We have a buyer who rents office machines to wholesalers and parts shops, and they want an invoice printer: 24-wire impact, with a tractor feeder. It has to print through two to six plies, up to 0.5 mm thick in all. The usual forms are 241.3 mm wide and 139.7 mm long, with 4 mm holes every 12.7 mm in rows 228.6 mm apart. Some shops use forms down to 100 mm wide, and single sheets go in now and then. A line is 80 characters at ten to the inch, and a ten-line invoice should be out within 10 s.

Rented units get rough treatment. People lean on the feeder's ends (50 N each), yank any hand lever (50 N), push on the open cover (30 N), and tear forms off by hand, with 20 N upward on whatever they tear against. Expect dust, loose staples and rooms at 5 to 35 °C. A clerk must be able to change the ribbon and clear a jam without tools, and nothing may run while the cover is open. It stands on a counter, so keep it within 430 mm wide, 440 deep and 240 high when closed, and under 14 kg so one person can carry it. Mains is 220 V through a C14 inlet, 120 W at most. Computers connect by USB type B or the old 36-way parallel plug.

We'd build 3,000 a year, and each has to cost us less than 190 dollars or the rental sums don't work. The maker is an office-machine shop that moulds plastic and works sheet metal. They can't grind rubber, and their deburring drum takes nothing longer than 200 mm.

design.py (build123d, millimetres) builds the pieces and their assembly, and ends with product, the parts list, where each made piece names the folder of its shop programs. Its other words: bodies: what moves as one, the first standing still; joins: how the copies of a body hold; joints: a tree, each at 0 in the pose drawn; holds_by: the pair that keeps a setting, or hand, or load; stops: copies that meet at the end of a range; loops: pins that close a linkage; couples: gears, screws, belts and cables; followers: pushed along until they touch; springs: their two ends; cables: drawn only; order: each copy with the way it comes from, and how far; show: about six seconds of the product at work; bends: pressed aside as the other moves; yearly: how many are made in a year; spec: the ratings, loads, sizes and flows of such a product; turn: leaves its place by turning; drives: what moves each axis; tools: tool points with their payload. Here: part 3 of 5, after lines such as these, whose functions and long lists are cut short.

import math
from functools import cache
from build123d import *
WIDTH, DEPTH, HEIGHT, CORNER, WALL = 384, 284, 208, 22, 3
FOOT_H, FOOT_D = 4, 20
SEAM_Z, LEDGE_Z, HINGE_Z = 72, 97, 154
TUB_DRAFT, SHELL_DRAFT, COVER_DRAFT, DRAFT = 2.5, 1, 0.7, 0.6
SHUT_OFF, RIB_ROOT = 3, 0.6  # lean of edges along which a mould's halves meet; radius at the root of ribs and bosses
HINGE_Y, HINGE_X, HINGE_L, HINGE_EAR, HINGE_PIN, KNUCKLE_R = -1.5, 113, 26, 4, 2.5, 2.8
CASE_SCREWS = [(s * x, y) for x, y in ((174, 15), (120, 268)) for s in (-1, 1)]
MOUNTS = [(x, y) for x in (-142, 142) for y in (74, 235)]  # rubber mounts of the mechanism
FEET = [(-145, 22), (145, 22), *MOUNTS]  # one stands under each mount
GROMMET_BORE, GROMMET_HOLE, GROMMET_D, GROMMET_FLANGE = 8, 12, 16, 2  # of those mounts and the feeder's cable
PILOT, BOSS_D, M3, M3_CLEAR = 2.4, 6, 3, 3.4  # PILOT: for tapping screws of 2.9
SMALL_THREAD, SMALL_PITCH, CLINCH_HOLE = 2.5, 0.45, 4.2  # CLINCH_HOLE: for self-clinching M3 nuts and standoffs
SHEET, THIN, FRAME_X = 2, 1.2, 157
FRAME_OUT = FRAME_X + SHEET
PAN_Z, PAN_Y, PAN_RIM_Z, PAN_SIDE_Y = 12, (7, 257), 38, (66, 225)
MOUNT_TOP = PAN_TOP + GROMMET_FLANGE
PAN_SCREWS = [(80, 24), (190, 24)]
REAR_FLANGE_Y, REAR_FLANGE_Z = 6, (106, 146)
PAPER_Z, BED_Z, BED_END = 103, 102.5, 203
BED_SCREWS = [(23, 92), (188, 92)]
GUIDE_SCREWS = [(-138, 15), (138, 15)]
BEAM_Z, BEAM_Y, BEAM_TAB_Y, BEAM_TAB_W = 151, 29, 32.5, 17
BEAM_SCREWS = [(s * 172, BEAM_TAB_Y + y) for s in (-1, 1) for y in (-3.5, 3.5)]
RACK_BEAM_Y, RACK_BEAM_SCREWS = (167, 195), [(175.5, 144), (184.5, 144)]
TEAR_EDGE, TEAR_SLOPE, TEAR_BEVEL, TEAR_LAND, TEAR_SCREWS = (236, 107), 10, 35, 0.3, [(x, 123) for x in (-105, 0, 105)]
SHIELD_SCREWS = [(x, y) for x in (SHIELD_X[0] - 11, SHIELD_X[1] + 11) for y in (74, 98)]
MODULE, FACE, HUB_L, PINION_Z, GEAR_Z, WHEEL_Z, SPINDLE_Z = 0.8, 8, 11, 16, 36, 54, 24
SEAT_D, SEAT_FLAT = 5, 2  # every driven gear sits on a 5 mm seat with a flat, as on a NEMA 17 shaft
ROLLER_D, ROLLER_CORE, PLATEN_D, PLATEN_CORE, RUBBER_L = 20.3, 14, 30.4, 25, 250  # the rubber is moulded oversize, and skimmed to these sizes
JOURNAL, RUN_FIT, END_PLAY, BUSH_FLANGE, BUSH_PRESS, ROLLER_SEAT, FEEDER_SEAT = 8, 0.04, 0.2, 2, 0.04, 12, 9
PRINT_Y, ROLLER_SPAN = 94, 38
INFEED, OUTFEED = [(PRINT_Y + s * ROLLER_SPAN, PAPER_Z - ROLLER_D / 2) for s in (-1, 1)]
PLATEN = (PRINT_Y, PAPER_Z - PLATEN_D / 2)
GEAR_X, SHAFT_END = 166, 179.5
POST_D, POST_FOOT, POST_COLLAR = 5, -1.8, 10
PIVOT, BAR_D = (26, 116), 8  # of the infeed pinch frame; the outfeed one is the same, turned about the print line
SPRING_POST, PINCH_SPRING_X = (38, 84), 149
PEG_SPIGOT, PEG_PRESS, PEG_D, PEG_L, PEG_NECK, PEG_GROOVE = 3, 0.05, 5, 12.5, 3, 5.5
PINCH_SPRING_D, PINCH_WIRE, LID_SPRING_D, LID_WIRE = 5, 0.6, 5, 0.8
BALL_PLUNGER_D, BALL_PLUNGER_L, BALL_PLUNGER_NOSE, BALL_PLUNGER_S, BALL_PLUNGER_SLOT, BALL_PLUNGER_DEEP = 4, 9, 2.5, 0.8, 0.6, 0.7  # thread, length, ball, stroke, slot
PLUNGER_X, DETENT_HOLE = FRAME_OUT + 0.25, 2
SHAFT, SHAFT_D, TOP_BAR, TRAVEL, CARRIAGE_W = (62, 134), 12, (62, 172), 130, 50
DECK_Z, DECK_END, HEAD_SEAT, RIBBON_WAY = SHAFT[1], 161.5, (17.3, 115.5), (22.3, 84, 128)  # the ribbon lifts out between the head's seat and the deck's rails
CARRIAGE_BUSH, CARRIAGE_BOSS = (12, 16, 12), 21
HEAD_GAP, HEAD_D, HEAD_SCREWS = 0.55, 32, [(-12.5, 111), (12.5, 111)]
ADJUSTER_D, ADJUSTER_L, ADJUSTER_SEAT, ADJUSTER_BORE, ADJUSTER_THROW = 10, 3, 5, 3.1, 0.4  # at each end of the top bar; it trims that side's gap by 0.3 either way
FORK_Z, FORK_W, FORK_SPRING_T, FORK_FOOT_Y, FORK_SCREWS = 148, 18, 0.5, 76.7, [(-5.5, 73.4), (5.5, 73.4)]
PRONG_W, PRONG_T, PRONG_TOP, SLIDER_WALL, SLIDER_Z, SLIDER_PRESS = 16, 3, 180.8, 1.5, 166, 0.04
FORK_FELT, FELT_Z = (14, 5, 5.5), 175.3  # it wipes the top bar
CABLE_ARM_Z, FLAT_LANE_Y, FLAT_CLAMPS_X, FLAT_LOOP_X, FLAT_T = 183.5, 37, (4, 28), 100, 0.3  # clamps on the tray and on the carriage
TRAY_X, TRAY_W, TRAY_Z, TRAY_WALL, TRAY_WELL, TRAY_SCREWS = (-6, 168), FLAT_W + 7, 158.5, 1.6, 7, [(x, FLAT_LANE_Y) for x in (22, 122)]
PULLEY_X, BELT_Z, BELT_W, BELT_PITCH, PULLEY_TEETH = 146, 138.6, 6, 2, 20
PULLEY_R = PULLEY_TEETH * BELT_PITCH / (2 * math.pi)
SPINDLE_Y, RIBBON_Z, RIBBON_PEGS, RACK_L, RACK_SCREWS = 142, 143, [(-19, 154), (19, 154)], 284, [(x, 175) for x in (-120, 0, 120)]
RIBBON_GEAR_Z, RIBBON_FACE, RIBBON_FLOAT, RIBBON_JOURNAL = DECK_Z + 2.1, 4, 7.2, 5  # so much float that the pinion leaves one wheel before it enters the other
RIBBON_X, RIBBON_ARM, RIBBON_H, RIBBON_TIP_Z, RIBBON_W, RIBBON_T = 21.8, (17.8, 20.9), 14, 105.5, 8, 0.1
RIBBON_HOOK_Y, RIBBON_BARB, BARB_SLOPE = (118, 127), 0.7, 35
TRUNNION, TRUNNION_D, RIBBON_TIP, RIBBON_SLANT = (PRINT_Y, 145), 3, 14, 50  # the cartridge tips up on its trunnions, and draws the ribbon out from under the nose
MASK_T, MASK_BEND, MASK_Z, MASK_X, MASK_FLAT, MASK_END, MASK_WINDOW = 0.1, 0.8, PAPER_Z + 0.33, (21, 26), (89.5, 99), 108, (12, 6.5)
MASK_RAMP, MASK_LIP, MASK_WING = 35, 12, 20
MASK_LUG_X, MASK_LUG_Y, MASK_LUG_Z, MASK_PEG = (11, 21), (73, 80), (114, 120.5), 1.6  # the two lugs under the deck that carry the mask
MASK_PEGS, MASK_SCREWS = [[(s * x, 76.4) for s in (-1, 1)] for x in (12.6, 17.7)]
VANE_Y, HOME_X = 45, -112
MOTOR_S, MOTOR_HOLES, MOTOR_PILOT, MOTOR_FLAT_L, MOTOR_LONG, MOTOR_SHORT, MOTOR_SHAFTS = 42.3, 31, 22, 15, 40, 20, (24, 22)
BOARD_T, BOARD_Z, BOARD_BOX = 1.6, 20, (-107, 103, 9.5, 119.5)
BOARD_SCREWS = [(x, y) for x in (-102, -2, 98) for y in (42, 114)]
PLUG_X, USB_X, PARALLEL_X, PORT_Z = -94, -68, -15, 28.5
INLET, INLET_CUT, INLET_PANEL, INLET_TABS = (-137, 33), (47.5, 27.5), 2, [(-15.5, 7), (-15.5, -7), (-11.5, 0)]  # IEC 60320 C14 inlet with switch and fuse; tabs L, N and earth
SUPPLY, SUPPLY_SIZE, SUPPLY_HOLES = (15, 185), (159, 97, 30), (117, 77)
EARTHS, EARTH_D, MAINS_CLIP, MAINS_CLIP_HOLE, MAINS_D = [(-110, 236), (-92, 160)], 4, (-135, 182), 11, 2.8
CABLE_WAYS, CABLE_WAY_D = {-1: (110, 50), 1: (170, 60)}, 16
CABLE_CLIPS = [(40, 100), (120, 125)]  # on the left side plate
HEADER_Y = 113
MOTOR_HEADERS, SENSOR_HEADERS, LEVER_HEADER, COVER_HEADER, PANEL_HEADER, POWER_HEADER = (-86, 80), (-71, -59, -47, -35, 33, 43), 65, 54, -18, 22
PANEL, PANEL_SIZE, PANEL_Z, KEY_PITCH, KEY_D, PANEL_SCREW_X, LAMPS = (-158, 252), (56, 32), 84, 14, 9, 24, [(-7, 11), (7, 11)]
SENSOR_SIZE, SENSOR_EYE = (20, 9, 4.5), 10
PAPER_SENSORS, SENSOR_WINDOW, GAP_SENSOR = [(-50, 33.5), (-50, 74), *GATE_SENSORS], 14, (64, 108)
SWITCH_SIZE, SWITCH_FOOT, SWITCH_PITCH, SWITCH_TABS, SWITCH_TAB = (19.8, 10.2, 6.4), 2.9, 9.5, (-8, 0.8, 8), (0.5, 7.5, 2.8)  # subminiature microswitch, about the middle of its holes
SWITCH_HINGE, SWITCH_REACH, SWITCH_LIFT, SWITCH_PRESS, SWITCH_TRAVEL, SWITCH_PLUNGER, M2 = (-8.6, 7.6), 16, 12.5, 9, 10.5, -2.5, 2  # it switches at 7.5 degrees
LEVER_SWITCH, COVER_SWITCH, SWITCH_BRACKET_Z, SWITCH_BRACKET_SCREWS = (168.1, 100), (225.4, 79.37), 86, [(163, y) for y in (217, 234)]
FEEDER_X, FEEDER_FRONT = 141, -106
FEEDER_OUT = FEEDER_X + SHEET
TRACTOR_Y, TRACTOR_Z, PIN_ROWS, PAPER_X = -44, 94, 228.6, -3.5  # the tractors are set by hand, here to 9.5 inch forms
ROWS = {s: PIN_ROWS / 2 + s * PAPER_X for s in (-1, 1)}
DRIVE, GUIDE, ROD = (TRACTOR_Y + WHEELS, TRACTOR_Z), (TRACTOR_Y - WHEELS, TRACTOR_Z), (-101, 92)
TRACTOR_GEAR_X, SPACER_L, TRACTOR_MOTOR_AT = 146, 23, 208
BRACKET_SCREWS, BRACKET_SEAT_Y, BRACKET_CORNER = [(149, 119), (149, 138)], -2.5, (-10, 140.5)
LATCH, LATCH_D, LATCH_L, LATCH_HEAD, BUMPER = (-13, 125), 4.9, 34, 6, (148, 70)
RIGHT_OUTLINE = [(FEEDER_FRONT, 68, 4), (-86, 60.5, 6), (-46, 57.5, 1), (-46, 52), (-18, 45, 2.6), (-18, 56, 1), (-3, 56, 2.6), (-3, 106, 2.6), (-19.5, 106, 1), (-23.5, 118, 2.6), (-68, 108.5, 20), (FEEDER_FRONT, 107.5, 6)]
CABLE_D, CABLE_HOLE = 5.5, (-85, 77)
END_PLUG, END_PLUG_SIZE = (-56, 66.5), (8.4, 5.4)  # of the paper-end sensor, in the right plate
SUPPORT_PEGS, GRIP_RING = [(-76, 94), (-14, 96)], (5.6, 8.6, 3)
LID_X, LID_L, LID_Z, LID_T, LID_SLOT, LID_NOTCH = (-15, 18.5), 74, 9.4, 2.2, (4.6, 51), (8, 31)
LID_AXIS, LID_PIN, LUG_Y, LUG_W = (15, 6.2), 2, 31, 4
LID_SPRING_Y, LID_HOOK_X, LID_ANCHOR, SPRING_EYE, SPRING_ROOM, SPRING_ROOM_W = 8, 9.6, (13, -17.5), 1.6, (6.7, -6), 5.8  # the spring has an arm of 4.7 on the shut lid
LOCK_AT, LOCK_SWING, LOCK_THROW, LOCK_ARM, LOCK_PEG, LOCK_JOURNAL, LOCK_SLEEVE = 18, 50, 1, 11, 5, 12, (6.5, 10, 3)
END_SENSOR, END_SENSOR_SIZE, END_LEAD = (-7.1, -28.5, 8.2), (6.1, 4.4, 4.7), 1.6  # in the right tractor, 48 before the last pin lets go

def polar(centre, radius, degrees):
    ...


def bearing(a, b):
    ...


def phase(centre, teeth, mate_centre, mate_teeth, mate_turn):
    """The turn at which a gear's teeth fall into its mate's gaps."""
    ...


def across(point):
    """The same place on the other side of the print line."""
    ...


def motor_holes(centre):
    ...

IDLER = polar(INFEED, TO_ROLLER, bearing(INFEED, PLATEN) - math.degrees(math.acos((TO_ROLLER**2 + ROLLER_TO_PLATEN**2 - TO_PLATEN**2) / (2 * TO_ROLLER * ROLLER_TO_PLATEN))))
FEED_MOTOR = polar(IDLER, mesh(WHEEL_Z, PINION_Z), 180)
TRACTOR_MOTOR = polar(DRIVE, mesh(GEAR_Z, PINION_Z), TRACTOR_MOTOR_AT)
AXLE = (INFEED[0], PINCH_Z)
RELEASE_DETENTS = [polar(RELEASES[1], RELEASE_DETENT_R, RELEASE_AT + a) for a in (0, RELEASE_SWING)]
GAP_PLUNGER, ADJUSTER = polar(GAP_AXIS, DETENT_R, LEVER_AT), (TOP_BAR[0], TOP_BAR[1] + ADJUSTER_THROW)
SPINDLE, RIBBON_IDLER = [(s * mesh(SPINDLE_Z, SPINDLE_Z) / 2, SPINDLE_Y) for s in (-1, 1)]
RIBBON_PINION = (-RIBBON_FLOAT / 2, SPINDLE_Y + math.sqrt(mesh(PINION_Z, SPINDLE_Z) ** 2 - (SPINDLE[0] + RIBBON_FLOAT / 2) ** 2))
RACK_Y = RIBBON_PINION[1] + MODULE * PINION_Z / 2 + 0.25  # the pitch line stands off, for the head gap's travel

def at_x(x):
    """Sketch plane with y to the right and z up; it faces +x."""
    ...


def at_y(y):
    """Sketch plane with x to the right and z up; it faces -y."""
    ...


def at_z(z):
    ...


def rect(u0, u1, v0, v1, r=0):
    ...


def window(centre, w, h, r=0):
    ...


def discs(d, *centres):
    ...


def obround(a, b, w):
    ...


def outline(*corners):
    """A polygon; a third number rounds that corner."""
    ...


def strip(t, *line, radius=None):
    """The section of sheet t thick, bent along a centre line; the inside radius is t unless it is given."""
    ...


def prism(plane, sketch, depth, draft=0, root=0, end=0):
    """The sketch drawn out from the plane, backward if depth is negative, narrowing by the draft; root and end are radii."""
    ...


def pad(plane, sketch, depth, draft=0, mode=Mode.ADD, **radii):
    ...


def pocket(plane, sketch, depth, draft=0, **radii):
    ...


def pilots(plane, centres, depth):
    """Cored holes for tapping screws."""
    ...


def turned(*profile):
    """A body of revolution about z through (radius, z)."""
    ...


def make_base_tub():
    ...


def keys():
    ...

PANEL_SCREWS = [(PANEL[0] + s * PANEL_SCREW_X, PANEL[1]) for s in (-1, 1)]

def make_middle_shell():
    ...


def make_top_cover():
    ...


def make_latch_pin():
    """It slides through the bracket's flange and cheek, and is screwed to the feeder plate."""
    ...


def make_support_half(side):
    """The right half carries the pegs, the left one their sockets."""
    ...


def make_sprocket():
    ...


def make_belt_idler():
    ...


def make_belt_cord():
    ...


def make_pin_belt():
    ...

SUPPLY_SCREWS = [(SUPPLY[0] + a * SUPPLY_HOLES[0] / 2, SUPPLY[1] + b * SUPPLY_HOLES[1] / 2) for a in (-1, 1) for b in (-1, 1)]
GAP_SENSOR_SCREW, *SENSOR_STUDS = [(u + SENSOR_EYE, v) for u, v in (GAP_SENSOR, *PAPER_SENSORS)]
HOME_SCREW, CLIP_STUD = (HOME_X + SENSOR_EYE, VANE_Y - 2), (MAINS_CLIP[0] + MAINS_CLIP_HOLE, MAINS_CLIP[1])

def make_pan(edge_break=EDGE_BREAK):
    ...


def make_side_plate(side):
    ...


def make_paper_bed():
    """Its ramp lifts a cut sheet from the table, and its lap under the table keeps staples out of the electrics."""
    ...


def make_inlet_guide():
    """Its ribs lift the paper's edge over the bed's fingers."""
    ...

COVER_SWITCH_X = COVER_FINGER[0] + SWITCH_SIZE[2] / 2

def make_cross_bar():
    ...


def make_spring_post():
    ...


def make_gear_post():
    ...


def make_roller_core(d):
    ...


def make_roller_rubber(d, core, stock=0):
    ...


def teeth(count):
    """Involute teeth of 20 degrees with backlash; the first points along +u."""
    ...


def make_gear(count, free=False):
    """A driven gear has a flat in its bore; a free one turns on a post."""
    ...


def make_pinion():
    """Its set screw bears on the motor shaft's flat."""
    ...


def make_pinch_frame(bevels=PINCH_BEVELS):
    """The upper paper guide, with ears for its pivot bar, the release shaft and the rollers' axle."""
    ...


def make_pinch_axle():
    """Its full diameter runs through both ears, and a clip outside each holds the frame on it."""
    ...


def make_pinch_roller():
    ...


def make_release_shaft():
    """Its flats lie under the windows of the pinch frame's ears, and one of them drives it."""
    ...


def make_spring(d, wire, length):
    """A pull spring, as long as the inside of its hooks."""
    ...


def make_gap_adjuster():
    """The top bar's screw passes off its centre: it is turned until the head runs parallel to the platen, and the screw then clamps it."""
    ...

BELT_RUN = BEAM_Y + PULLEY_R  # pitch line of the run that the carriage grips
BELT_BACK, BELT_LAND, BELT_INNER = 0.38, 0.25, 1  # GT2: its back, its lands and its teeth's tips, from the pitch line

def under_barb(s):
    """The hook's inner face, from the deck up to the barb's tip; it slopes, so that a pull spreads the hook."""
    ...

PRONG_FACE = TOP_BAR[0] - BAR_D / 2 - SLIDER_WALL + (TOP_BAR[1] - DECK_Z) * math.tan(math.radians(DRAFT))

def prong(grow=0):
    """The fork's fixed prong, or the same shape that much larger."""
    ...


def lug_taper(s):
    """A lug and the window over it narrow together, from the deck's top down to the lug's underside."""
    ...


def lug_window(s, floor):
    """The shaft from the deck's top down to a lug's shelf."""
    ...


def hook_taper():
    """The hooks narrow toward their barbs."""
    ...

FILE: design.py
def make_carriage():
    (lug_rear, lug_front), (lug_low, shelf) = MASK_LUG_Y, MASK_LUG_Z
    half, (seat_x, seat_y), (way_x, way_from, way_to), under = CARRIAGE_W / 2, HEAD_SEAT, RIBBON_WAY, DECK_Z - 3
    side = [(6.5, BELT_RUN - 4, 1), (6.5, SHAFT[0] - 13), (half, SHAFT[0] - 8), (half, DECK_END, 4)]
    tips, jaw_top = BELT_RUN - BELT_INNER, BELT_Z + BELT_W / 2 + 2
    comb = [rect(-6, 6, tips - 2.4, tips - 0.1), *[window((BELT_PITCH * (k - 2.5), tips), 0.7, 2 * (BELT_INNER - BELT_LAND)) for k in range(6)]]
    gear_way = (RIBBON_PINION, polar(RIBBON_PINION, RIBBON_FLOAT, 0))
    saddle = polar(TRUNNION, TRUNNION_D / 2 / math.sin(math.radians(45 - RIBBON_SLANT / 2)), RIBBON_SLANT / 2 - 135)
    deck = outline(*side, *[(-c[0], *c[1:]) for c in side[::-1]]) - (rect(-way_x, way_x, way_from, way_to) - rect(-seat_x, seat_x, SHAFT[0], seat_y, 2))
    start, inside, outside = SHAFT[0] + 8, way_x + 0.3, half - 0.5
    rail = [(inside, way_to + 1, 1), (inside, start), (outside, start), (outside, DECK_END - 6), (inside, DECK_END - 6), (inside, way_to + 2.8, 1)]
    ribs = outline(*rail, *[(-c[0], *c[1:]) for c in rail[::-1]]) + [rect(s * 8, s * 9.8, start, seat_y - 2) for s in (-1, 1)]
    channel = [(PRONG_W / 2, PRONG_FACE - PRONG_T), (PRONG_W / 2, SHAFT[0] + 3), (PRONG_W / 2 - 2.4, SHAFT[0] + 3), (PRONG_W / 2 - 2.4, PRONG_FACE, 1.2)]
    with BuildPart() as carriage:
        pad(at_z(DECK_Z), deck, -3)
        add(prism(at_z(under), ribs, -4.5, DRAFT, root=RIB_ROOT) & prism(at_z(DECK_Z), deck, -10))
        add(prong())  # the fork's spring and the head's weight both keep its slider on the top bar
        pad(at_z(DECK_Z), outline(*channel, *[(-c[0], *c[1:]) for c in channel[::-1]]), SLIDER_Z - 1 - DECK_Z, DRAFT)  # two ribs stiffen it
        for s in (-1, 1):
            pad(at_z(DECK_Z), rect(s * way_x, s * half, TRUNNION[0] - 4.5, TRUNNION[0] + 6.5), TRUNNION[1] + 2.5 - DECK_Z, DRAFT)  # saddles for the cartridge's trunnions
            pocket(at_x(s * way_x), outline((*saddle, 0.8), polar(saddle, 12, RIBBON_SLANT), polar(saddle, 12, 90.6)), s * (half - way_x))
            foot, root, tip = under_barb(s)  # hooks that hold the cartridge down
            hook = outline(foot, root, tip, (tip[0], tip[1] + 0.4), (s * way_x, tip[1] + 2.6), (s * (way_x + 1.3), tip[1] + 2.6), (s * (way_x + 2), DECK_Z))
            add(prism(at_y(RIBBON_HOOK_Y[1]), hook, 10) & hook_taper())
            pad(at_x(0), discs(CARRIAGE_BOSS, SHAFT), s * half, DRAFT)
        for s, (x, y) in zip((-1, 1), MASK_SCREWS):  # lugs under windows of the deck: the ribbon mask lies on their shelves and against their aprons
            inner, outer = s * (MASK_LUG_X[0] + 0.2), s * (MASK_LUG_X[1] - 0.2)
            add(lug_taper(s) & prism(at_z(under), rect(0, s * CARRIAGE_W, lug_rear - 2, lug_rear + 0.5), shelf - 2.2 - under, DRAFT))
            add(lug_window(s, shelf), mode=Mode.SUBTRACT)
            pad(at_z(shelf), rect(inner, outer, lug_rear - 1, lug_front), -2.2)
            pad(at_z(shelf - 2.2), rect(inner, outer, lug_front - 1.6, lug_front) + rect(2 * x - outer, outer, y, lug_front) + discs(2 * abs(outer - x), (x, y)), lug_low - shelf + 2.2, DRAFT)
            pocket(at_x(s * MASK_LUG_X[0]), outline((lug_front - 0.7, shelf), (lug_front, shelf - 0.7), (lug_front, shelf)), s * (MASK_LUG_X[1] - MASK_LUG_X[0]))
        pad(at_z(shelf), discs(MASK_PEG, *MASK_PEGS), 1, 3)
        pilots(at_z(shelf), MASK_SCREWS, lug_low - shelf)
        pad(at_z(DECK_Z), discs(BOSS_D, *FORK_SCREWS), FORK_Z - DECK_Z, DRAFT)
        pilots(at_z(FORK_Z), FORK_SCREWS, -11)
        for s in (-1, 1):
            pocket(at_x(s * half), discs(CARRIAGE_BUSH[1] - 0.5, SHAFT), -s * half, 0.55)
            pocket(at_x(s * half), discs(CARRIAGE_BUSH[1] + 0.1, SHAFT), -s * CARRIAGE_BUSH[2])
        for jaw in (*comb, rect(-6, 6, BELT_RUN + BELT_BACK - 0.06, BELT_RUN + BELT_BACK + 2.4)):  # the belt's teeth lie in the comb
            pad(at_z(DECK_Z), jaw, jaw_top - DECK_Z, DRAFT)
        pocket(at_x(-7), outline((BELT_RUN, jaw_top - 2.2), (BELT_RUN + 1.8, jaw_top), (BELT_RUN - 2.2, jaw_top)), 14)  # lead-in for the belt
        pad(at_z(DECK_Z), window((0, VANE_Y), 12, 1.5), 12, DRAFT, root=0.4)  # vane for the home sensor
        pad(at_z(under), discs(BOSS_D, *HEAD_SCREWS), -5, DRAFT, root=RIB_ROOT)
        pad(at_z(DECK_Z), discs(4.4, *RIBBON_PEGS), RIBBON_Z - DECK_Z, DRAFT, root=RIB_ROOT)
        pad(at_z(RIBBON_Z), discs(2.8, *RIBBON_PEGS), 3)
        pilots(at_z(DECK_Z), HEAD_SCREWS, -9)
        pad(at_z(under), discs(8.6, SPINDLE, RIBBON_IDLER) + obround(*gear_way, 8.6), -3, root=0.3)
        pocket(at_z(DECK_Z), discs(RIBBON_JOURNAL + 0.2, SPINDLE, RIBBON_IDLER) + obround(*gear_way, RIBBON_JOURNAL + 0.2), -9)
        pocket(at_z(DECK_Z), window((0, PRINT_Y), 14.2, 14.2, 1), -3)  # locates the head's nose
    return carriage.part


def make_fork_slider():
    """A cap on the fork's prong: it takes the wear, and its hood holds an oiled felt on the top bar. The cable arm keeps it down."""
    lean, top, hood = math.tan(math.radians(DRAFT)), CABLE_ARM_Z - THIN, TOP_BAR[1] + BAR_D / 2 + 1
    face, half = TOP_BAR[0] - BAR_D / 2 + (TOP_BAR[1] - SLIDER_Z) * lean, PRONG_W / 2 + 1.2
    with BuildPart() as slider:
        pad(at_z(SLIDER_Z), rect(-half, half, face - PRONG_T - 2 * SLIDER_WALL + 0.6, face), top - SLIDER_Z, DRAFT)
        pad(at_z(hood), rect(-half + 0.3, half - 0.3, face - 1, TOP_BAR[0] + BAR_D / 2 - 0.3), top - hood, DRAFT)
        add(prong(-SLIDER_PRESS / 2), mode=Mode.SUBTRACT)
        pocket(at_z(hood), window((0, TOP_BAR[0]), FORK_FELT[0] - 0.2, FORK_FELT[1] - 0.2), FELT_Z + FORK_FELT[2] - hood, DRAFT)
    return slider.part


def make_fork_spring():
    """It presses on the top bar with 6 N, so that the wires' recoil does not lift the head."""
    t = FORK_SPRING_T
    y, z = TOP_BAR[0] + BAR_D / 2 + t / 2, FORK_Z + t / 2
    with BuildPart() as spring:
        pad(at_x(-FORK_W / 2), strip(t, (FORK_FOOT_Y, z), (y, z), (y, TOP_BAR[1] + 4), radius=2 * t), FORK_W)
        pocket(at_z(FORK_Z), discs(3.2, *FORK_SCREWS), t)
    return spring.part


def make_cable_arm():
    """It carries the flat cables' clamp over the top bar, and backs the fork's spring."""
    y, z, half = TOP_BAR[0] + BAR_D / 2 + 2, FORK_Z + FORK_SPRING_T + THIN / 2, FORK_W / 2
    near, far, end = BEAM_Y + 24, FLAT_LANE_Y - 12, FLAT_CLAMPS_X[1] + 7
    with BuildPart() as arm:
        pad(at_x(-half), strip(THIN, (FORK_FOOT_Y, z), (y, z), (y, CABLE_ARM_Z - THIN / 2), (TOP_BAR[0], CABLE_ARM_Z - THIN / 2)), FORK_W)
        pad(at_z(CABLE_ARM_Z), outline((-half, TOP_BAR[0]), (-half, near + 3, 2), (half - 1, near - 1, 2), (half - 1, far, 2), (end, far, 2), (end, near, 2), (2 * half, near), (half, TOP_BAR[0])), -THIN)
        pocket(at_z(FORK_Z), discs(3.2, *FORK_SCREWS), 2)
    return arm.part


MASK_CORNERS = [(-MASK_WINDOW[0] / 2, PRINT_Y, 0.5), (0, PRINT_Y - MASK_WINDOW[1] / 2, 0.5), (MASK_WINDOW[0] / 2, PRINT_Y, 0.5), (0, PRINT_Y + MASK_WINDOW[1] / 2, 0.5)]


def make_ribbon_mask():
    """A foil between ribbon and paper: its ramp leads the form under the head, and its wings ride up the form's edges. With the head off, it is changed from the side."""
    z, (flat_x, wing_x), (rear, front) = MASK_Z + MASK_T / 2, MASK_X, MASK_FLAT
    rise = lambda run, angle: z + run * math.tan(math.radians(angle))
    leg, flange, wing = MASK_LUG_Y[1] + MASK_T / 2, MASK_LUG_Z[1] + MASK_T / 2, rise(wing_x - flat_x - 0.5, MASK_WING)
    section = [(MASK_LUG_Y[0] + 0.3, flange), (leg, flange), (leg, rise(rear - leg, MASK_RAMP)), (rear, z), (front, z), (MASK_END, rise(MASK_END - front, MASK_LIP))]
    with BuildPart() as mask:
        pad(at_x(-flat_x), strip(MASK_T, *section, radius=MASK_BEND), 2 * flat_x)
        pad(at_y(front - 0.5), strip(MASK_T, (-wing_x, wing), (-flat_x - 0.5, z), (flat_x + 0.5, z), (wing_x, wing), radius=MASK_BEND), front - rear - 1)
        pocket(at_z(MASK_Z), outline(*MASK_CORNERS), MASK_T)  # a diamond, whose slanted sides no paper edge catches on
        pocket(at_z(MASK_LUG_Z[1]), discs(MASK_PEG + 0.1, *MASK_PEGS) + discs(3.2, *MASK_SCREWS), MASK_T)
    return mask.part


RIBBON_GEAR_TOP, RIBBON_GEAR_END = RIBBON_Z - RIBBON_GEAR_Z - 0.1, -7.5

def make_ribbon_gear(count, blade=False):
    """The pinion rolls on the rack, and floats to the trailing end of its slot: there it drives the spindle on one stroke and the idler on the other, so the ribbon winds one way."""
    with BuildPart() as gear:
        extrude(teeth(count), RIBBON_FACE)
        if count == SPINDLE_Z:
            pocket(at_z(RIBBON_FACE), discs(14) - discs(6), -2)
        pad(Plane.XY, discs(8), -2)
        pad(at_z(-2), discs(RIBBON_JOURNAL), RIBBON_GEAR_END + 2, DRAFT)
        pad(at_z(RIBBON_FACE), discs(6), RIBBON_GEAR_TOP - RIBBON_FACE)
        if blade:  # it winds the cartridge
            pad(at_z(RIBBON_GEAR_TOP), window((0, 0), 4.6, 1.6), 5, DRAFT)
            pocket(at_z(RIBBON_GEAR_END), discs(2.4), 12, DRAFT)
        else:  # cored from above, which leaves the journal's free end for the gate
            pocket(at_z(RIBBON_GEAR_TOP), discs(2.4), -12, DRAFT)
    return gear.part


def make_ribbon_rack():
    pitch, flank = math.pi * MODULE, MODULE * math.tan(math.radians(20))
    count, thick = int(RACK_L / pitch / 2), math.pi * MODULE / 4 - 0.04
    tooth = [(-thick - 1.25 * flank, 1.25 * MODULE), (flank - thick, -MODULE), (thick - flank, -MODULE), (thick + 1.25 * flank, 1.25 * MODULE)]
    edge = [((k + 0.5) * pitch + u, RACK_Y + v) for k in range(-count, count) for u, v in tooth]
    with BuildPart() as rack:
        pad(at_z(DECK_Z), outline(*edge, (edge[-1][0], RACK_Y + 3), (edge[0][0], RACK_Y + 3)), 7)
        pad(at_z(DECK_Z), rect(edge[0][0], edge[-1][0], RACK_Y + 2, RACK_SCREWS[0][1] + 6), 2)
        pocket(at_z(DECK_Z), discs(M3_CLEAR, RACK_SCREWS[1]), 2)
        for centre in RACK_SCREWS[::2]:  # slots, as the rack grows with heat and damp
            pocket(at_z(DECK_Z), obround(polar(centre, -1, 0), polar(centre, 1, 0), M3_CLEAR), 2)
    return rack.part


# Boards and keys

def board(box, screws, *holes):
    with BuildPart() as bare:
        extrude(rect(*box), BOARD_T)
        for sketch in (discs(3.2, *screws), *holes):
            pocket(Plane.XY, sketch, BOARD_T)
    return bare.part


PANEL_BOX = (PANEL[0] - PANEL_SIZE[0] / 2, PANEL[0] + PANEL_SIZE[0] / 2, PANEL[1] - PANEL_SIZE[1] / 2, PANEL[1] + PANEL_SIZE[1] / 2)
PANEL_PLUG = (PANEL[0], PANEL_BOX[2] + 4)


def make_logic_board():
    usb_legs, power_pins = [(USB_X + s * 6, 19.5) for s in (-1, 1)], [(POWER_HEADER + s * 2, HEADER_Y) for s in (-1, 1)]
    return board(BOARD_BOX, BOARD_SCREWS, discs(2.3, *usb_legs), discs(1.7, *power_pins))


def make_panel_board():
    return board(PANEL_BOX, PANEL_SCREWS)


def make_keypad():
    under = LEDGE_Z - WALL
    with BuildPart() as keypad:
        pad(at_z(under), window(PANEL, 2 * KEY_PITCH + 13, 15, 2), -1.5)
        pad(at_z(under), discs(KEY_D, *keys()), WALL + 2, 1)
        fillet(keypad.edges().group_by(Axis.Z)[-1], 1)
        pad(at_z(under - 1.5), discs(3.5, *keys()), -1.7)  # plungers over the switches
        for x in (-KEY_PITCH - 5.2, -KEY_PITCH / 2, KEY_PITCH / 2, KEY_PITCH + 5.2):  # feet that stand on the board
            pad(at_z(under - 1.5), window((PANEL[0] + x, PANEL[1]), 2.2, 10), PANEL_Z + BOARD_T + 1.5 - under, 1)
    return keypad.part


# Bought parts

def make_pan_screw(length, d=M3):
    """ISO 7045."""
    r, (head, high) = d / 2, {M3: (2.8, 2.4), SMALL_THREAD: (2.5, 2.1), M2: (2, 1.6)}[d]
    with BuildPart() as screw:
        add(turned((0, -length), (r - 0.35, -length), (r, 0.35 - length), (r, 0), (head, 0), (head, 0.45 * high), (0.57 * head, high), (0, high)))
        pocket(at_z(high), window((0, 0), d, 0.7) + window((0, 0), 0.7, d), -min(1.4, 0.7 * high))
    return screw.part


def make_tapping_screw(length=9.5):
    with BuildPart() as screw:
        add(turned((0, -length), (0.3, -length), (1.45, 2.3 - length), (1.45, 0), (2.75, 0), (2.75, 1.3), (1.8, 2.4), (0, 2.4)))
        pocket(at_z(2.4), window((0, 0), 3, 0.7) + window((0, 0), 0.7, 3), -1.4)
    return screw.part


def make_ring(bore, outside, length):
    """Washers, plain bushes, spacers and standoffs."""
    with BuildPart() as ring:
        extrude(discs(outside) - discs(bore), length)
    return ring.part


def make_hinge_pin(d, length):
    """Solid; a knurl at z = 0 grips one ear, and the rest runs."""
    with BuildPart() as pin:
        extrude(discs(d), length)
        chamfer(pin.edges().group_by(Axis.Z)[-1], 0.3)
        extrude(discs(d + 0.06), 3.5)
    return pin.part


def make_shoulder_washer():
    """Its shoulder lies below z = 0, in the rubber mount."""
    with BuildPart() as washer:
        extrude(discs(GROMMET_D), 1.2)
        pad(Plane.XY, discs(GROMMET_BORE + 0.06), -GROMMET_FLANGE)
        Hole(M3_CLEAR / 2)
    return washer.part


def make_ball_plunger_body():
    r = BALL_PLUNGER_NOSE / 2
    lip = 0.12 * r
    mouth = math.sqrt(r * r - max(0, r - BALL_PLUNGER_S - lip) ** 2) + 0.02
    with BuildPart() as body:
        with Locations((0, 0, -BALL_PLUNGER_L / 2)):
            Cylinder(BALL_PLUNGER_D / 2, BALL_PLUNGER_L)
        chamfer(body.edges().filter_by(GeomType.CIRCLE), 0.08 * BALL_PLUNGER_D)
        with Locations((0, 0, -lip / 2)):
            Cylinder(mouth, lip, mode=Mode.SUBTRACT)  # rolled in, keeps the ball
        with Locations((0, 0, -lip - 0.3 * BALL_PLUNGER_L)):
            Cylinder(r + 0.05, 0.6 * BALL_PLUNGER_L, mode=Mode.SUBTRACT)  # room for the spring
        with Locations((0, 0, BALL_PLUNGER_DEEP / 2 - BALL_PLUNGER_L)):
            Box(2 * BALL_PLUNGER_D, BALL_PLUNGER_SLOT, BALL_PLUNGER_DEEP, mode=Mode.SUBTRACT)
    return body.part


def make_ball_plunger_ball():
    with BuildPart() as ball:
        with Locations((0, 0, BALL_PLUNGER_S - BALL_PLUNGER_NOSE / 2)):
            Sphere(BALL_PLUNGER_NOSE / 2)
    return ball.part


def make_clinch_nut():
    """M3; its shank lies below z = 0, in the sheet."""
    with BuildPart() as nut:
        extrude(discs(6.3), 1.5)
        pad(Plane.XY, discs(CLINCH_HOLE + 0.02), -0.9)
        Hole(M3 / 2)
    return nut.part


def make_stud(d, length):
    """Self-clinching; its head is flush at z = 0."""
    with BuildPart() as stud:
        extrude(discs(d), length)
        chamfer(stud.edges().group_by(Axis.Z)[-1], 0.35)
    return stud.part


def make_lock_nut(d):
    """ISO 10511."""
    flats, body, high = {M3: (5.5, 2.4, 4), EARTH_D: (7, 3.2, 5)}[d]
    with BuildPart() as nut:
        with BuildSketch():
            RegularPolygon(flats / 2, 6, major_radius=False)
        extrude(amount=body)
        pad(at_z(body), discs(flats - 0.4), high - body, 14)
        Hole(d / 2)
    return nut.part


def make_cable_clip(wide, high):
    """Self-adhesive on z = 0; the cable runs along y."""
    with BuildPart() as clip:
        extrude(window((0, 0), wide + 4, 12, 1), 1)
        pad(at_y(3), rect(-wide / 2 - 1, wide / 2 + 1, 0.5, high + 2) - rect(-wide / 2, wide / 2, 1, high + 1), 6)
    return clip.part


def make_p_clip():
    """For a bundle of 6 that runs along y; it lies on z = 0."""
    band, r = 1.2, 3
    with BuildPart() as clip:
        pad(at_y(5), discs(2 * (r + band), (0, r + band)) + rect(0, MAINS_CLIP_HOLE + 5, 0, 2 * band) - discs(2 * r, (0, r + band)), 10)
        pocket(Plane.XY, discs(EARTH_D + 0.4, (MAINS_CLIP_HOLE, 0)), 2 * band)
    return clip.part


def make_cable_tie():
    with BuildPart() as tie:
        extrude(discs(CABLE_D + 2) + window((0, -CABLE_D / 2 - 1.8), 5, 3.6) - discs(CABLE_D), 2.5)
    return tie.part


def make_e_clip(groove):
    """DIN 6799; it opens toward +y."""
    outside, thick = {3.2: (7, 0.6), 6: (12, 0.7)}[groove]
    with BuildPart() as clip:
        extrude(discs(outside) - discs(groove) - rect(-0.42 * groove, 0.42 * groove, 0, outside), thick)
    return clip.part


def make_flanged_bush(bore, outside, length):
    """ISO 2795; the flange lies below z = 0."""
    with BuildPart() as bush:
        add(turned((bore / 2, -BUSH_FLANGE), (outside / 2 + 2, -BUSH_FLANGE), (outside / 2 + 2, 0), ((outside + BUSH_PRESS) / 2, 0), ((outside + BUSH_PRESS) / 2, length - BUSH_FLANGE - 0.3), (outside / 2 - 0.3, length - BUSH_FLANGE), (bore / 2, length - BUSH_FLANGE)))
    return bush.part


def make_grommet(bore, hole, outside):
    flange = GROMMET_FLANGE
    with BuildPart() as grommet:
        add(turned((bore / 2, -flange), (outside / 2, -flange, 1), (outside / 2, 0), (hole / 2, 0), (hole / 2, SHEET), (outside / 2, SHEET), (outside / 2, SHEET + flange, 1), (bore / 2, SHEET + flange)))
    return grommet.part


def make_foot(d, high):
    with BuildPart() as foot:
        add(turned((0, 0), (d / 2, 0), (0.42 * d, -high), (0, -high)))
    return foot.part


def make_motor(length):
    """NEMA 17 stepper: the flange's face is z = 0, and its plug points to -y."""
    with BuildPart() as motor:
        extrude(window((0, 0), MOTOR_S, MOTOR_S), -length)
        chamfer(motor.edges().filter_by(Axis.Z), 4.5)
        pad(Plane.XY, discs(MOTOR_PILOT), 2)
        pocket(at_z(2), discs(SEAT_D + 0.2), -9)
        pocket(Plane.XY, discs(M3, *motor_holes((0, 0))), -4.5)
        pad(at_z(1 - length), rect(-8, 8, -MOTOR_S / 2 - 5, 1 - MOTOR_S / 2), 8)
    return motor.part


def make_motor_shaft(length):
    with BuildPart() as shaft:
        pad(at_z(-6.8), discs(SEAT_D), length + 6.8)
        chamfer(shaft.edges().group_by(Axis.Z)[-1], 0.3)
        pocket(at_z(length), rect(-3, 3, SEAT_FLAT, 3), -MOTOR_FLAT_L)
    return shaft.part


def pulley_teeth():
    with BuildSketch() as sketch:
        Circle(PULLEY_R - 0.26)
        with PolarLocations(PULLEY_R - 0.45, PULLEY_TEETH):
            Circle(0.6, mode=Mode.SUBTRACT)
    return sketch.sketch


def make_motor_pulley():
    """GT2, 20 teeth; z = 0 is the middle of the belt."""
    with BuildPart() as pulley:
        extrude(pulley_teeth(), 3.5, both=True)
        pad(at_z(3.5), discs(16), 1)
        pad(at_z(-3.5), discs(16), -8)
        Hole(SEAT_D / 2)
        for plane in (at_y(0), at_x(0)):
            pocket(plane, discs(M3, (0, -8)), 9)
    return pulley.part


def make_set_screw(d, length):
    with BuildPart() as screw:
        extrude(discs(d), -length)
        chamfer(screw.edges().group_by(Axis.Z)[0], 0.3)
        with BuildSketch():
            RegularPolygon(d / 4, 6, major_radius=False)
        extrude(amount=-d / 2, mode=Mode.SUBTRACT)
    return screw.part


def make_idler_pulley():
    with BuildPart() as pulley:
        extrude(pulley_teeth(), 3.5, both=True)
        for s in (-1, 1):
            pad(at_z(s * 3.5), discs(18), s * 0.85)
        Hole(POST_D / 2)
    return pulley.part


def make_carriage_belt():
    ends = (-PULLEY_X, 0), (PULLEY_X, 0)
    with BuildPart() as belt:
        extrude(obround(*ends, 2 * (PULLEY_R + BELT_BACK)) - obround(*ends, 2 * (PULLEY_R - BELT_LAND)), BELT_W / 2, both=True)
    return belt.part


HEAD_TOP = DECK_Z + 32


def make_print_head():
    """24 wires in two staggered rows, their coils in a finned sink."""
    tip = PAPER_Z + HEAD_GAP
    with BuildPart() as head:
        pad(at_z(DECK_Z), rect(-17, 17, PRINT_Y - 17, HEAD_SCREWS[0][1] + 4, 3), 3)
        pocket(at_z(DECK_Z), discs(M3_CLEAR, *HEAD_SCREWS), 3)
        pad(at_z(DECK_Z), window((0, PRINT_Y), 14, 14, 1), -6)
        pad(at_z(DECK_Z - 6), window((0, PRINT_Y), 13, 13), tip + 6 - DECK_Z, 5)
        pad(at_z(DECK_Z + 3), discs(HEAD_D - 7, (0, PRINT_Y)), HEAD_TOP - DECK_Z - 3)
        for k in range(7):
            pad(at_z(DECK_Z + 6 + 4 * k), discs(HEAD_D, (0, PRINT_Y)), 2)
        pocket(at_z(tip), discs(0.2, *[(0.4 * (-1) ** k, PRINT_Y + (k - 11.5) * 25.4 / 180) for k in range(24)]), 0.3)  # the wires' guide holes
        pad(at_z(HEAD_TOP), window((0, PRINT_Y), 20, 9), 4)  # sockets of the flat cables
    return head.part


def make_ribbon_cartridge():
    top, (inner, outer) = RIBBON_Z + RIBBON_H, RIBBON_ARM
    arm = outline((120, top), (PRINT_Y - 2, top - 6, 4), (PRINT_Y - 6, DECK_Z - 4, 6), (PRINT_Y - 6, RIBBON_TIP_Z), (PRINT_Y + 6, RIBBON_TIP_Z), (PRINT_Y + 8, DECK_Z - 4, 6), (111, RIBBON_Z, 6), (120, RIBBON_Z))
    with BuildPart() as cartridge:
        pad(at_z(RIBBON_Z), rect(-RIBBON_X, RIBBON_X, 117, 162, 1), RIBBON_H)
        for s in (-1, 1):
            pad(at_x(s * inner), arm, s * (outer - inner))
            pad(at_x(s * outer), discs(TRUNNION_D - 0.1, TRUNNION), s * (CARRIAGE_W / 2 - 0.3 - outer))
        pocket(at_z(RIBBON_Z), discs(3.2, *RIBBON_PEGS), 5)
        pocket(at_z(RIBBON_Z), discs(8.2, SPINDLE), RIBBON_H)
        pocket(at_z(RIBBON_Z), discs(11.2, SPINDLE), 1.6)
    return cartridge.part


def make_ribbon_hub():
    with BuildPart() as hub:
        extrude(discs(8), RIBBON_H + 0.2)
        pad(at_z(RIBBON_H + 0.2), discs(11), 4)
        pad(Plane.XY, discs(11), 1.5)
        pocket(Plane.XY, window((0, 0), 5, 2), 6)
    return hub.part


def make_ribbon():
    """It slopes from the arms' tips down to the nose."""
    x, z, tip = sum(RIBBON_ARM) / 2, MASK_Z + MASK_T + RIBBON_T / 2 + 0.01, RIBBON_TIP_Z
    with BuildPart() as ribbon:
        pad(at_y(PRINT_Y + RIBBON_W / 2), strip(RIBBON_T, (-x, tip), (-x, tip - 0.5), (-5, z), (5, z), (x, tip - 0.5), (x, tip)), RIBBON_W)
    return ribbon.part


def make_light_sensor():
    """Reflective; its eye is at the origin on the face z = 0, and its screw lies along +x."""
    length, width, thick = SENSOR_SIZE
    with BuildPart() as sensor:
        extrude(rect(-6, length - 6, -width / 2, width / 2, 1), -thick)
        pocket(Plane.XY, discs(M3_CLEAR, (SENSOR_EYE, 0)), -thick)
        pocket(Plane.XY, window((0, 0), 4, 2.5), -0.5)
    return sensor.part


def make_home_sensor():
    """A slotted light barrier, hanging under z = 0 with its slot along x."""
    with BuildPart() as sensor:
        extrude(rect(-3, SENSOR_EYE + 4, -6, 4), -1.8)
        pad(Plane.XY, rect(-3, 3, -6, 4), -10)
        pocket(at_z(-10), rect(-3, 3, -1.7, 1.7), 7)
        pocket(Plane.XY, discs(M3_CLEAR, (SENSOR_EYE, -2)), -2)
    return sensor.part


def make_end_sensor():
    """Reflective; its eye is at the origin on the face z = 0."""
    length, width, high = END_SENSOR_SIZE
    with BuildPart() as sensor:
        extrude(window((0, 0), length, width), -high)
        pocket(Plane.XY, discs(2, (-1.4, 0), (1.4, 0)), -0.4)
    return sensor.part


def make_panel_plug():
    """Both halves, mated; the flange's back is z = 0, and two catches grip the panel."""
    wide, high = END_PLUG_SIZE
    with BuildPart() as plug:
        extrude(window((0, 0), wide + 3, high + 1.6), 1.2)
        pad(at_z(-SHEET - 9), window((0, 0), wide, high), 22)
        for s in (-1, 1):
            pad(at_y(1.5), outline((s * wide / 2, -SHEET - 0.05), (s * (wide / 2 + 0.6), -SHEET - 0.05), (s * wide / 2, -SHEET - 5)), 3)
    return plug.part


def make_switch_case():
    """It lies on z = 0, with its lever toward +y."""
    (length, high, thick), (tab_t, tab_l, tab_w) = SWITCH_SIZE, SWITCH_TAB
    with BuildPart() as case:
        extrude(rect(-length / 2, length / 2, -SWITCH_FOOT, high - SWITCH_FOOT), thick)
        chamfer(case.edges().filter_by(Axis.Z), 0.4)
        pocket(Plane.XY, discs(2.35, *[(s * SWITCH_PITCH / 2, 0) for s in (-1, 1)]), thick)
        pocket(at_z(thick / 2 - 1.05), window((SWITCH_PLUNGER, high - SWITCH_FOOT - 1.4), 2.9, 2.8), 2.1)  # the plunger's guide
        pocket(at_z(thick / 2 - 1.9), discs(1.3, SWITCH_HINGE), 3.8)
        for x in SWITCH_TABS:  # common, open and closed
            pad(at_z((thick - tab_w) / 2), window((x, -SWITCH_FOOT - tab_l / 2), tab_t, tab_l), tab_w)
    return case.part


def make_switch_lever():
    """About its hinge, as it stands at rest, with the plunger that follows it."""
    x = SWITCH_PLUNGER - SWITCH_HINGE[0]
    with BuildPart() as lever:
        extrude(discs(1.2) + Rot(0, 0, SWITCH_LIFT) * rect(0, SWITCH_REACH, -0.15, 0.15), 1.8, both=True)
        pad(at_y(x * math.tan(math.radians(SWITCH_LIFT)) - 0.1), discs(2, (x, 0)), 2.5)
    return lever.part


def make_switch_plug():
    """About the switch; the tabs' uneven pitch keys it."""
    (length, _, thick), (tab_t, tab_l, tab_w), mouth = SWITCH_SIZE, SWITCH_TAB, -SWITCH_FOOT - 0.5
    with BuildPart() as plug:
        pad(at_z(0.6), rect(-length / 2, length / 2, mouth - 12, mouth, 0.6), thick - 1.2)
        for x in SWITCH_TABS:
            pocket(at_z((thick - tab_w) / 2), window((x, mouth - tab_l / 2), tab_t - 0.02, tab_l), tab_w)
    return plug.part


def make_felt_pad():
    with BuildPart() as felt:
        extrude(window((0, 0), *FORK_FELT[:2]), FORK_FELT[2])
    return felt.part


def make_supply():
    length, width, high = SUPPLY_SIZE
    with BuildPart() as supply:
        extrude(window((0, 0), length, width), high)
        pocket(at_z(high), rect(-length / 2, 17 - length / 2, -width / 2, width / 2), -16)
        pad(at_z(high - 16), rect(2 - length / 2, 14 - length / 2, -34, 34), 8)  # terminals L, N, earth, -V, -V, +V, +V
        with BuildSketch(at_z(high)):
            with Locations((8, 0)), GridLocations(10, 20, 12, 4):
                Rectangle(4, 14)
        extrude(amount=-1, mode=Mode.SUBTRACT)
        pocket(Plane.XY, discs(M3, *[(x - SUPPLY[0], y - SUPPLY[1]) for x, y in SUPPLY_SCREWS]), 3)
    return supply.part


def make_terminal_cover():
    end, high = -SUPPLY_SIZE[0] / 2, SUPPLY_SIZE[2] - 0.5
    with BuildPart() as cover:
        pad(at_y(34), rect(end, end + 17, high - 1.2, high) + rect(end, end + 1.2, high - 7, high), 68)
    return cover.part


ROCKER_X = 14


def make_inlet():
    """The flange's back is z = 0, and the cord plugs in from +z."""
    with BuildPart() as inlet:
        extrude(window((0, 0), 51.5, 31, 2), 3)
        pad(Plane.XY, window((0, 0), INLET_CUT[0] - 0.4, INLET_CUT[1] - 0.4, 1.5), -24)
        for s in (-1, 1):  # the catches behind the panel
            pad(at_x(-6), outline((s * 13, -INLET_PANEL - 0.05), (s * 14.5, -INLET_PANEL - 0.05), (s * 13, -9)), 12)
        pocket(at_z(3), outline((-21.5, -12), (-9.5, -12), (-5.5, -8), (-5.5, 8), (-9.5, 12), (-21.5, 12)), -18)
        for x, y in INLET_TABS:
            pad(at_z(-15), window((x, y), 4, 2), 15)
            pad(at_z(-24), window((x, y), 4.8, 0.8), -8)
        pocket(at_z(3), window((0.3, 0), 8, 22) - window((0.3, 0), 7, 21), -1)  # fuse drawer
        pocket(at_z(3), window((ROCKER_X, 0), 13, 19), -7)
    return inlet.part


def make_receptacle():
    """Insulated, for a tab of 4.8 x 0.8; its mouth is z = 0."""
    with BuildPart() as receptacle:
        extrude(window((0, 0), 7, 3.6, 1), -18)
        pocket(Plane.XY, window((0, 0), 4.8, 0.78), -8)
    return receptacle.part


def make_rocker():
    with BuildPart() as rocker:
        pad(at_x(ROCKER_X - 6.3), outline((-8, 0), (8, 0), (8.5, 3.6), (0, 4.2), (-8.2, 6.4)), 12.6)
    return rocker.part


def make_socket(w, h, deep, mouth):
    """A board socket that stands on z = 0 and opens toward -y."""
    with BuildPart() as socket:
        extrude(rect(-w / 2, w / 2, 0, deep), h)
        pocket(at_y(0), Pos(0, h / 2) * mouth, -8)
    return socket.part


def make_header(length, width, high):
    """A keyed wire-to-board header with its plug in."""
    with BuildPart() as header:
        extrude(window((0, 0), length, width), high - 2)
        pad(at_z(high - 2), window((0, 0), length - 1.4, width - 1.4), 2)
        pocket(at_z(high), window((0, width / 2), 1.2, 2), -4)
    return header.part


def make_ring_terminal():
    with BuildPart() as terminal:
        extrude(discs(8) + rect(-2, 2, -14, 0) - discs(EARTH_D + 0.3), 0.8)
        pad(Plane.XY, rect(-2, 2, -14, -6), 4)
    return terminal.part


def make_feeder_plug():
    with BuildPart() as plug:
        add(turned((0, -7.5), (4.75, -7.5), (4.75, 0), (6.2, 0), (6.2, 20, 1), (4.2, 22), (3.4, 32), (0, 32)))
    return plug.part


# Places

def on_x(x, point=(0, 0), way=1, turn=0):
    """At (x, *point), with the piece's z along way * x."""
    return Location(at_x(x)) * Pos(*point) * Rot(0, 0, turn) * Rot(0, 0 if way > 0 else 180, 0)


def on_y(y, point, way=-1):
    return Location(at_y(y)) * Pos(*point) * Rot(0, 0 if way < 0 else 180, 0)


def on_z(z, point, way=1, turn=0):
    return Pos(*point, z) * Rot(0, 0, turn) * Rot(0, 0 if way > 0 else 180, 0)


def between(a, b):
    return Location(Plane(a, z_dir=Vector(b) - Vector(a)))


SIDES = (-1, 1)
LEFT, RIGHT, BACK, FRONT, DOWN, UP = (-1, 0, 0), (1, 0, 0), (0, -1, 0), (0, 1, 0), (0, 0, -1), (0, 0, 1)
ROLLERS, IDLERS = (INFEED, PLATEN, OUTFEED), (IDLER, across(IDLER))
IDLER_TURN = phase(IDLER, WHEEL_Z, INFEED, GEAR_Z, 0)
PLATEN_TURN = phase(PLATEN, WHEEL_Z, IDLER, WHEEL_Z, IDLER_TURN)
SECOND_IDLER_TURN = phase(IDLERS[1], WHEEL_Z, PLATEN, WHEEL_Z, PLATEN_TURN)
OUTFEED_TURN = phase(OUTFEED, GEAR_Z, IDLERS[1], WHEEL_Z, SECOND_IDLER_TURN)
FEED_PINION_TURN = phase(FEED_MOTOR, PINION_Z, IDLER, WHEEL_Z, IDLER_TURN) % (360 / PINION_Z)
TRACTOR_PINION_TURN = phase(TRACTOR_MOTOR, PINION_Z, DRIVE, GEAR_Z, 0) % (360 / PINION_Z)
PINIONS = (on_x(GEAR_X, FEED_MOTOR, 1, FEED_PINION_TURN), on_x(TRACTOR_GEAR_X, TRACTOR_MOTOR, 1, TRACTOR_PINION_TURN))
RIBBON_ROLL = math.degrees(2 / (MODULE * PINION_Z))  # the pinion's turn for each millimetre along the rack
RIBBON_PINION_TURN = 90 + RIBBON_PINION[0] * RIBBON_ROLL
SPINDLE_TURN = phase(SPINDLE, SPINDLE_Z, RIBBON_PINION, PINION_Z, RIBBON_PINION_TURN)
RIBBON_IDLER_TURN = phase(RIBBON_IDLER, SPINDLE_Z, SPINDLE, SPINDLE_Z, SPINDLE_TURN)
PLUNGERS = [("head gap", -1, GAP_PLUNGER), ("release", 1, RELEASE_DETENTS[0])]  # the lever that carries each, its side and its place
BALL_X = FRAME_OUT + math.sqrt(BALL_PLUNGER_NOSE**2 - DETENT_HOLE**2) / 2
PINCH_PLACES = (Location(), Pos(0, 2 * PRINT_Y, 0) * Rot(0, 0, 180))
TRACTORS = {s: Pos(s * ROWS[s], TRACTOR_Y, TRACTOR_Z) for s in SIDES}
TRACTOR_MOTOR_X, BEAM_TOP, BOARD_TOP, SOCKET_Y = FEEDER_OUT + SPACER_L + SHEET, BEAM_Z + SHEET, BOARD_Z + BOARD_T, BOARD_BOX[2] - 0.3
PINCH_WAY = bearing(SPRING_POST, AXLE)
PINCH_HOOKS = [[(s * PINCH_SPRING_X, *turn(end)) for end in (polar(SPRING_POST, -PEG_NECK / 2, PINCH_WAY), polar(AXLE, PEG_NECK / 2, PINCH_WAY))] for turn in (tuple, across) for s in SIDES]
LID_HOOKS = [[(s * (ROWS[s] + x), TRACTOR_Y + LID_SPRING_Y, TRACTOR_Z + z) for x, z in (LID_ANCHOR, (LID_HOOK_X, LID_Z + LID_T))] for s in SIDES]
PINCH_SPRING_L, LID_SPRING_L = math.dist(*PINCH_HOOKS[0]), math.dist(*LID_HOOKS[0])
SENSOR_PLACES = [*[on_z(BED_Z - SHEET, p) for p in PAPER_SENSORS], on_x(-FRAME_OUT - SENSOR_SIZE[2], GAP_SENSOR, -1, 180)]
SWITCHES = [("lever switch", on_x(FRAME_OUT, LEVER_SWITCH, 1, 90), 0), ("cover switch", on_x(COVER_SWITCH_X, COVER_SWITCH, -1), SWITCH_PRESS)]  # each one's place, and how far its lever is pressed
SWITCH_PIVOT = Pos(*SWITCH_HINGE, SWITCH_SIZE[2] / 2)
INLET_PLACE = Pos(INLET[0], (SEAM_Z - INLET[1]) * math.tan(math.radians(TUB_DRAFT)) + WALL - INLET_PANEL, INLET[1]) * Rot(90 + TUB_DRAFT, 0, 0)
INLET_OUT, INLET_IN = [(0, *polar((0, 0), s, TUB_DRAFT)) for s in SIDES]
BUMPERS = [Pos(s * BUMPER[0], RIGHT_OUTLINE[6][0] - (BUMPER[0] - FEEDER_X) * math.tan(math.radians(DRAFT)), BUMPER[1]) * Rot(0, 0, -s * DRAFT) * Rot(90, 0, 0) for s in SIDES]
CLINCHED = [  # each nut's sheet, the side that it is pressed in from, and its place
    *[(sheet, (-s, 0, 0), (s * (FRAME_X - SHEET), *p)) for sheet, holes in (("Pan", PAN_SCREWS), ("Paper bed", BED_SCREWS), ("Rack beam", RACK_BEAM_SCREWS)) for s in SIDES for p in holes],
    *[("Pan", DOWN, (*p, PAN_Z)) for p in SHIELD_SCREWS],
    *[("Rack beam", DOWN, (*p, DECK_Z - SHEET)) for p in RACK_SCREWS],
    *[("Rack beam", BACK, (x, RACK_BEAM_Y[1] - SHEET, z)) for x, z in TEAR_SCREWS],
    ("Carriage beam", UP, (*HOME_SCREW, BEAM_TOP)),
    *[("Carriage beam", DOWN, (*p, BEAM_Z)) for p in TRAY_SCREWS],
    ("Left side plate", RIGHT, (-FRAME_X, *GAP_SENSOR_SCREW)),
    *[nut for s, sheet in zip(SIDES, ("Left side plate", "Right side plate")) for nut in (
        *[(sheet, FRONT, (s * x, REAR_FLANGE_Y + SHEET, z)) for x, z in BRACKET_SCREWS], *[(sheet, DOWN, (s * x, y, BEAM_Z - SHEET)) for x, y in BEAM_SCREWS[2:]])],
]
COVER_OPEN = 130.5  # the top of its rear wall lies on the feeder's housings

if __name__ == "__main__":
    screw4, screw6, screw8, screw10, screw12 = [make_pan_screw(length) for length in (4, 6, 8, 10, 12)]
    tapping, seat_clip, shaft_clip, clinch_nut, sensor_stud, sensor_nut = make_tapping_screw(), make_e_clip(3.2), make_e_clip(6), make_clinch_nut(), make_stud(M3, 12), make_lock_nut(M3)
    motor, motor_shaft, pinion, gear, idler = make_motor(MOTOR_LONG), make_motor_shaft(MOTOR_SHAFTS[0]), make_pinion(), make_gear(GEAR_Z), make_gear(WHEEL_Z, free=True)
    post, spring_post, cross_bar, washer, standoff = make_gear_post(), make_spring_post(), make_cross_bar(), make_ring(3.2, 12, 1), make_ring(M3, CLINCH_HOLE + 0.02, BOARD_Z - PAN_Z)
    roller_core, roller_rubber, roller_bush, feeder_bush = make_roller_core(ROLLER_CORE), make_roller_rubber(ROLLER_D, ROLLER_CORE), make_flanged_bush(JOURNAL, ROLLER_SEAT, 8), make_flanged_bush(SEAT_D, FEEDER_SEAT, 5)
    pinch_frame, pinch_axle, pinch_roller, pinch_spring = make_pinch_frame(), make_pinch_axle(), make_pinch_roller(), make_spring(PINCH_SPRING_D, PINCH_WIRE, PINCH_SPRING_L)
    sprocket, belt_idler, pin_belt, lid_pin, lid_spring = make_sprocket(), make_belt_idler(), make_pin_belt(), make_hinge_pin(LID_PIN, 2 * LUG_W), make_spring(LID_SPRING_D, LID_WIRE, LID_SPRING_L)
    peg_half, socket_half, latch_pin, hinge_pin, spacer = make_support_half(1), make_support_half(-1), make_latch_pin(), make_hinge_pin(HINGE_PIN, HINGE_L), make_ring(M3, CLINCH_HOLE + 0.02, SPACER_L + SHEET)
    foot, bumper, grommet, sensor, shim, mount_washer = make_foot(FOOT_D, FOOT_H), make_foot(10, 3), make_grommet(GROMMET_BORE, GROMMET_HOLE, GROMMET_D), make_light_sensor(), make_ring(POST_D, 7, 1), make_shoulder_washer()
    pinion_screw, pulley_screw, grip_ring, lock_sleeve = make_set_screw(SMALL_THREAD, 3), make_set_screw(M3, 5), make_ring(*GRIP_RING), make_ring(*LOCK_SLEEVE)
    way_grommet, cable_clip, receptacle = make_grommet(12, CABLE_WAY_D, 21), make_cable_clip(6, 4), make_receptacle()
    carriage_bush, buffer = make_ring(*CARRIAGE_BUSH), make_ring(SHAFT_D - 0.5, 20, FRAME_X - TRAVEL - CARRIAGE_W / 2)

    motor_header, sensor_header, panel_header, head_socket = make_header(12.4, 5.8, 9), make_header(8, 4.5, 8), make_header(16, 4.5, 8), make_header(19, 6, 6)
    release_shaft, plunger, plunger_ball, adjuster, flat_clamp, belt_cord = make_release_shaft(), make_ball_plunger_body(), make_ball_plunger_ball(), make_gap_adjuster(), make_cable_clip(19, 1), make_belt_cord()
    pan_stud, pan_nut, ring_terminal = make_stud(EARTH_D, 10), make_lock_nut(EARTH_D), make_ring_terminal()
    switch_case, switch_lever, switch_plug, switch_screw, short_tapping = make_switch_case(), make_switch_lever(), make_switch_plug(), make_pan_screw(8, M2), make_tapping_screw(6.5)
    assembly = Compound(children=[
        Location() * make_base_tub(),  # Base tub-1
        Location() * make_middle_shell(),  # Middle shell-1
        Location() * make_top_cover(),  # Top cover-1
        *[on_x(s * (HINGE_X - HINGE_L / 2), (HINGE_Y, HINGE_Z), s) * hinge_pin for s in SIDES],  # Hinge pin
        *[on_z(FOOT_H, p) * foot for p in FEET],  # Foot
        *[on_z(SEAM_Z - 2.5, p, -1) * tapping for p in CASE_SCREWS],  # Case screw
        Location() * make_pan(),  # Pan-1
        *[on_z(PAN_Z, p) * grommet for p in MOUNTS],  # Rubber mount
        *[on_z(MOUNT_TOP, p) * mount_washer for p in MOUNTS],  # Mount washer
        *[on_z(MOUNT_TOP + 1.2, p) * tapping for p in MOUNTS],  # Mount screw
        Location() * make_side_plate(-1),  # Left side plate-1
        Location() * make_side_plate(1),  # Right side plate-1
        *[Location(Plane(at, z_dir=way)) * clinch_nut for _, way, at in CLINCHED],  # Clinch nut
        *[on_x(s * FRAME_X, CABLE_WAYS[s], s) * way_grommet for s in SIDES],  # Frame grommet
        *[on_x(-FRAME_OUT, p, -1) * cable_clip for p in CABLE_CLIPS],  # Cable clip
        *[on_x(s * FRAME_OUT, p, s) * screw6 for s in SIDES for p in (*PAN_SCREWS, *BED_SCREWS, *RACK_BEAM_SCREWS)],  # Frame screw
        *[on_x(0, p) * cross_bar for p in (PIVOT, across(PIVOT), TOP_BAR)],  # Cross bar
        *[on_x(s * FRAME_OUT, p, s) * screw6 for s in SIDES for p in (PIVOT, across(PIVOT))],  # Bar screw
        *[on_x(s * FRAME_OUT, ADJUSTER, s) * adjuster for s in SIDES],  # Gap adjuster
        *[on_x(s * (FRAME_OUT + ADJUSTER_L), TOP_BAR, s) * screw10 for s in SIDES],  # Adjuster screw
        Location() * make_paper_bed(),  # Paper bed-1
        Location() * make_inlet_guide(),  # Inlet guide-1
        *[on_z(BED_Z, p) * tapping for p in GUIDE_SCREWS],  # Guide screw
        *[on_x(s * FRAME_X, p, s) * roller_bush for s in SIDES for p in ROLLERS],  # Roller bush
        *[on_x(0, p, 1, turn) * roller_core for p, turn in ((INFEED, 0), (OUTFEED, OUTFEED_TURN))],  # Feed roller core
        *[on_x(0, p) * roller_rubber for p in (INFEED, OUTFEED)],  # Feed roller rubber
        on_x(0, PLATEN, 1, PLATEN_TURN) * make_roller_core(PLATEN_CORE),  # Platen core-1
        on_x(0, PLATEN) * make_roller_rubber(PLATEN_D, PLATEN_CORE),  # Platen rubber-1
        *[on_x(x, p, 1, turn) * gear for x, p, turn in ((GEAR_X, INFEED, 0), (GEAR_X, OUTFEED, OUTFEED_TURN), (TRACTOR_GEAR_X, DRIVE, 0))],  # Roller gear
        on_x(GEAR_X, PLATEN, 1, PLATEN_TURN) * make_gear(WHEEL_Z),  # Platen gear-1
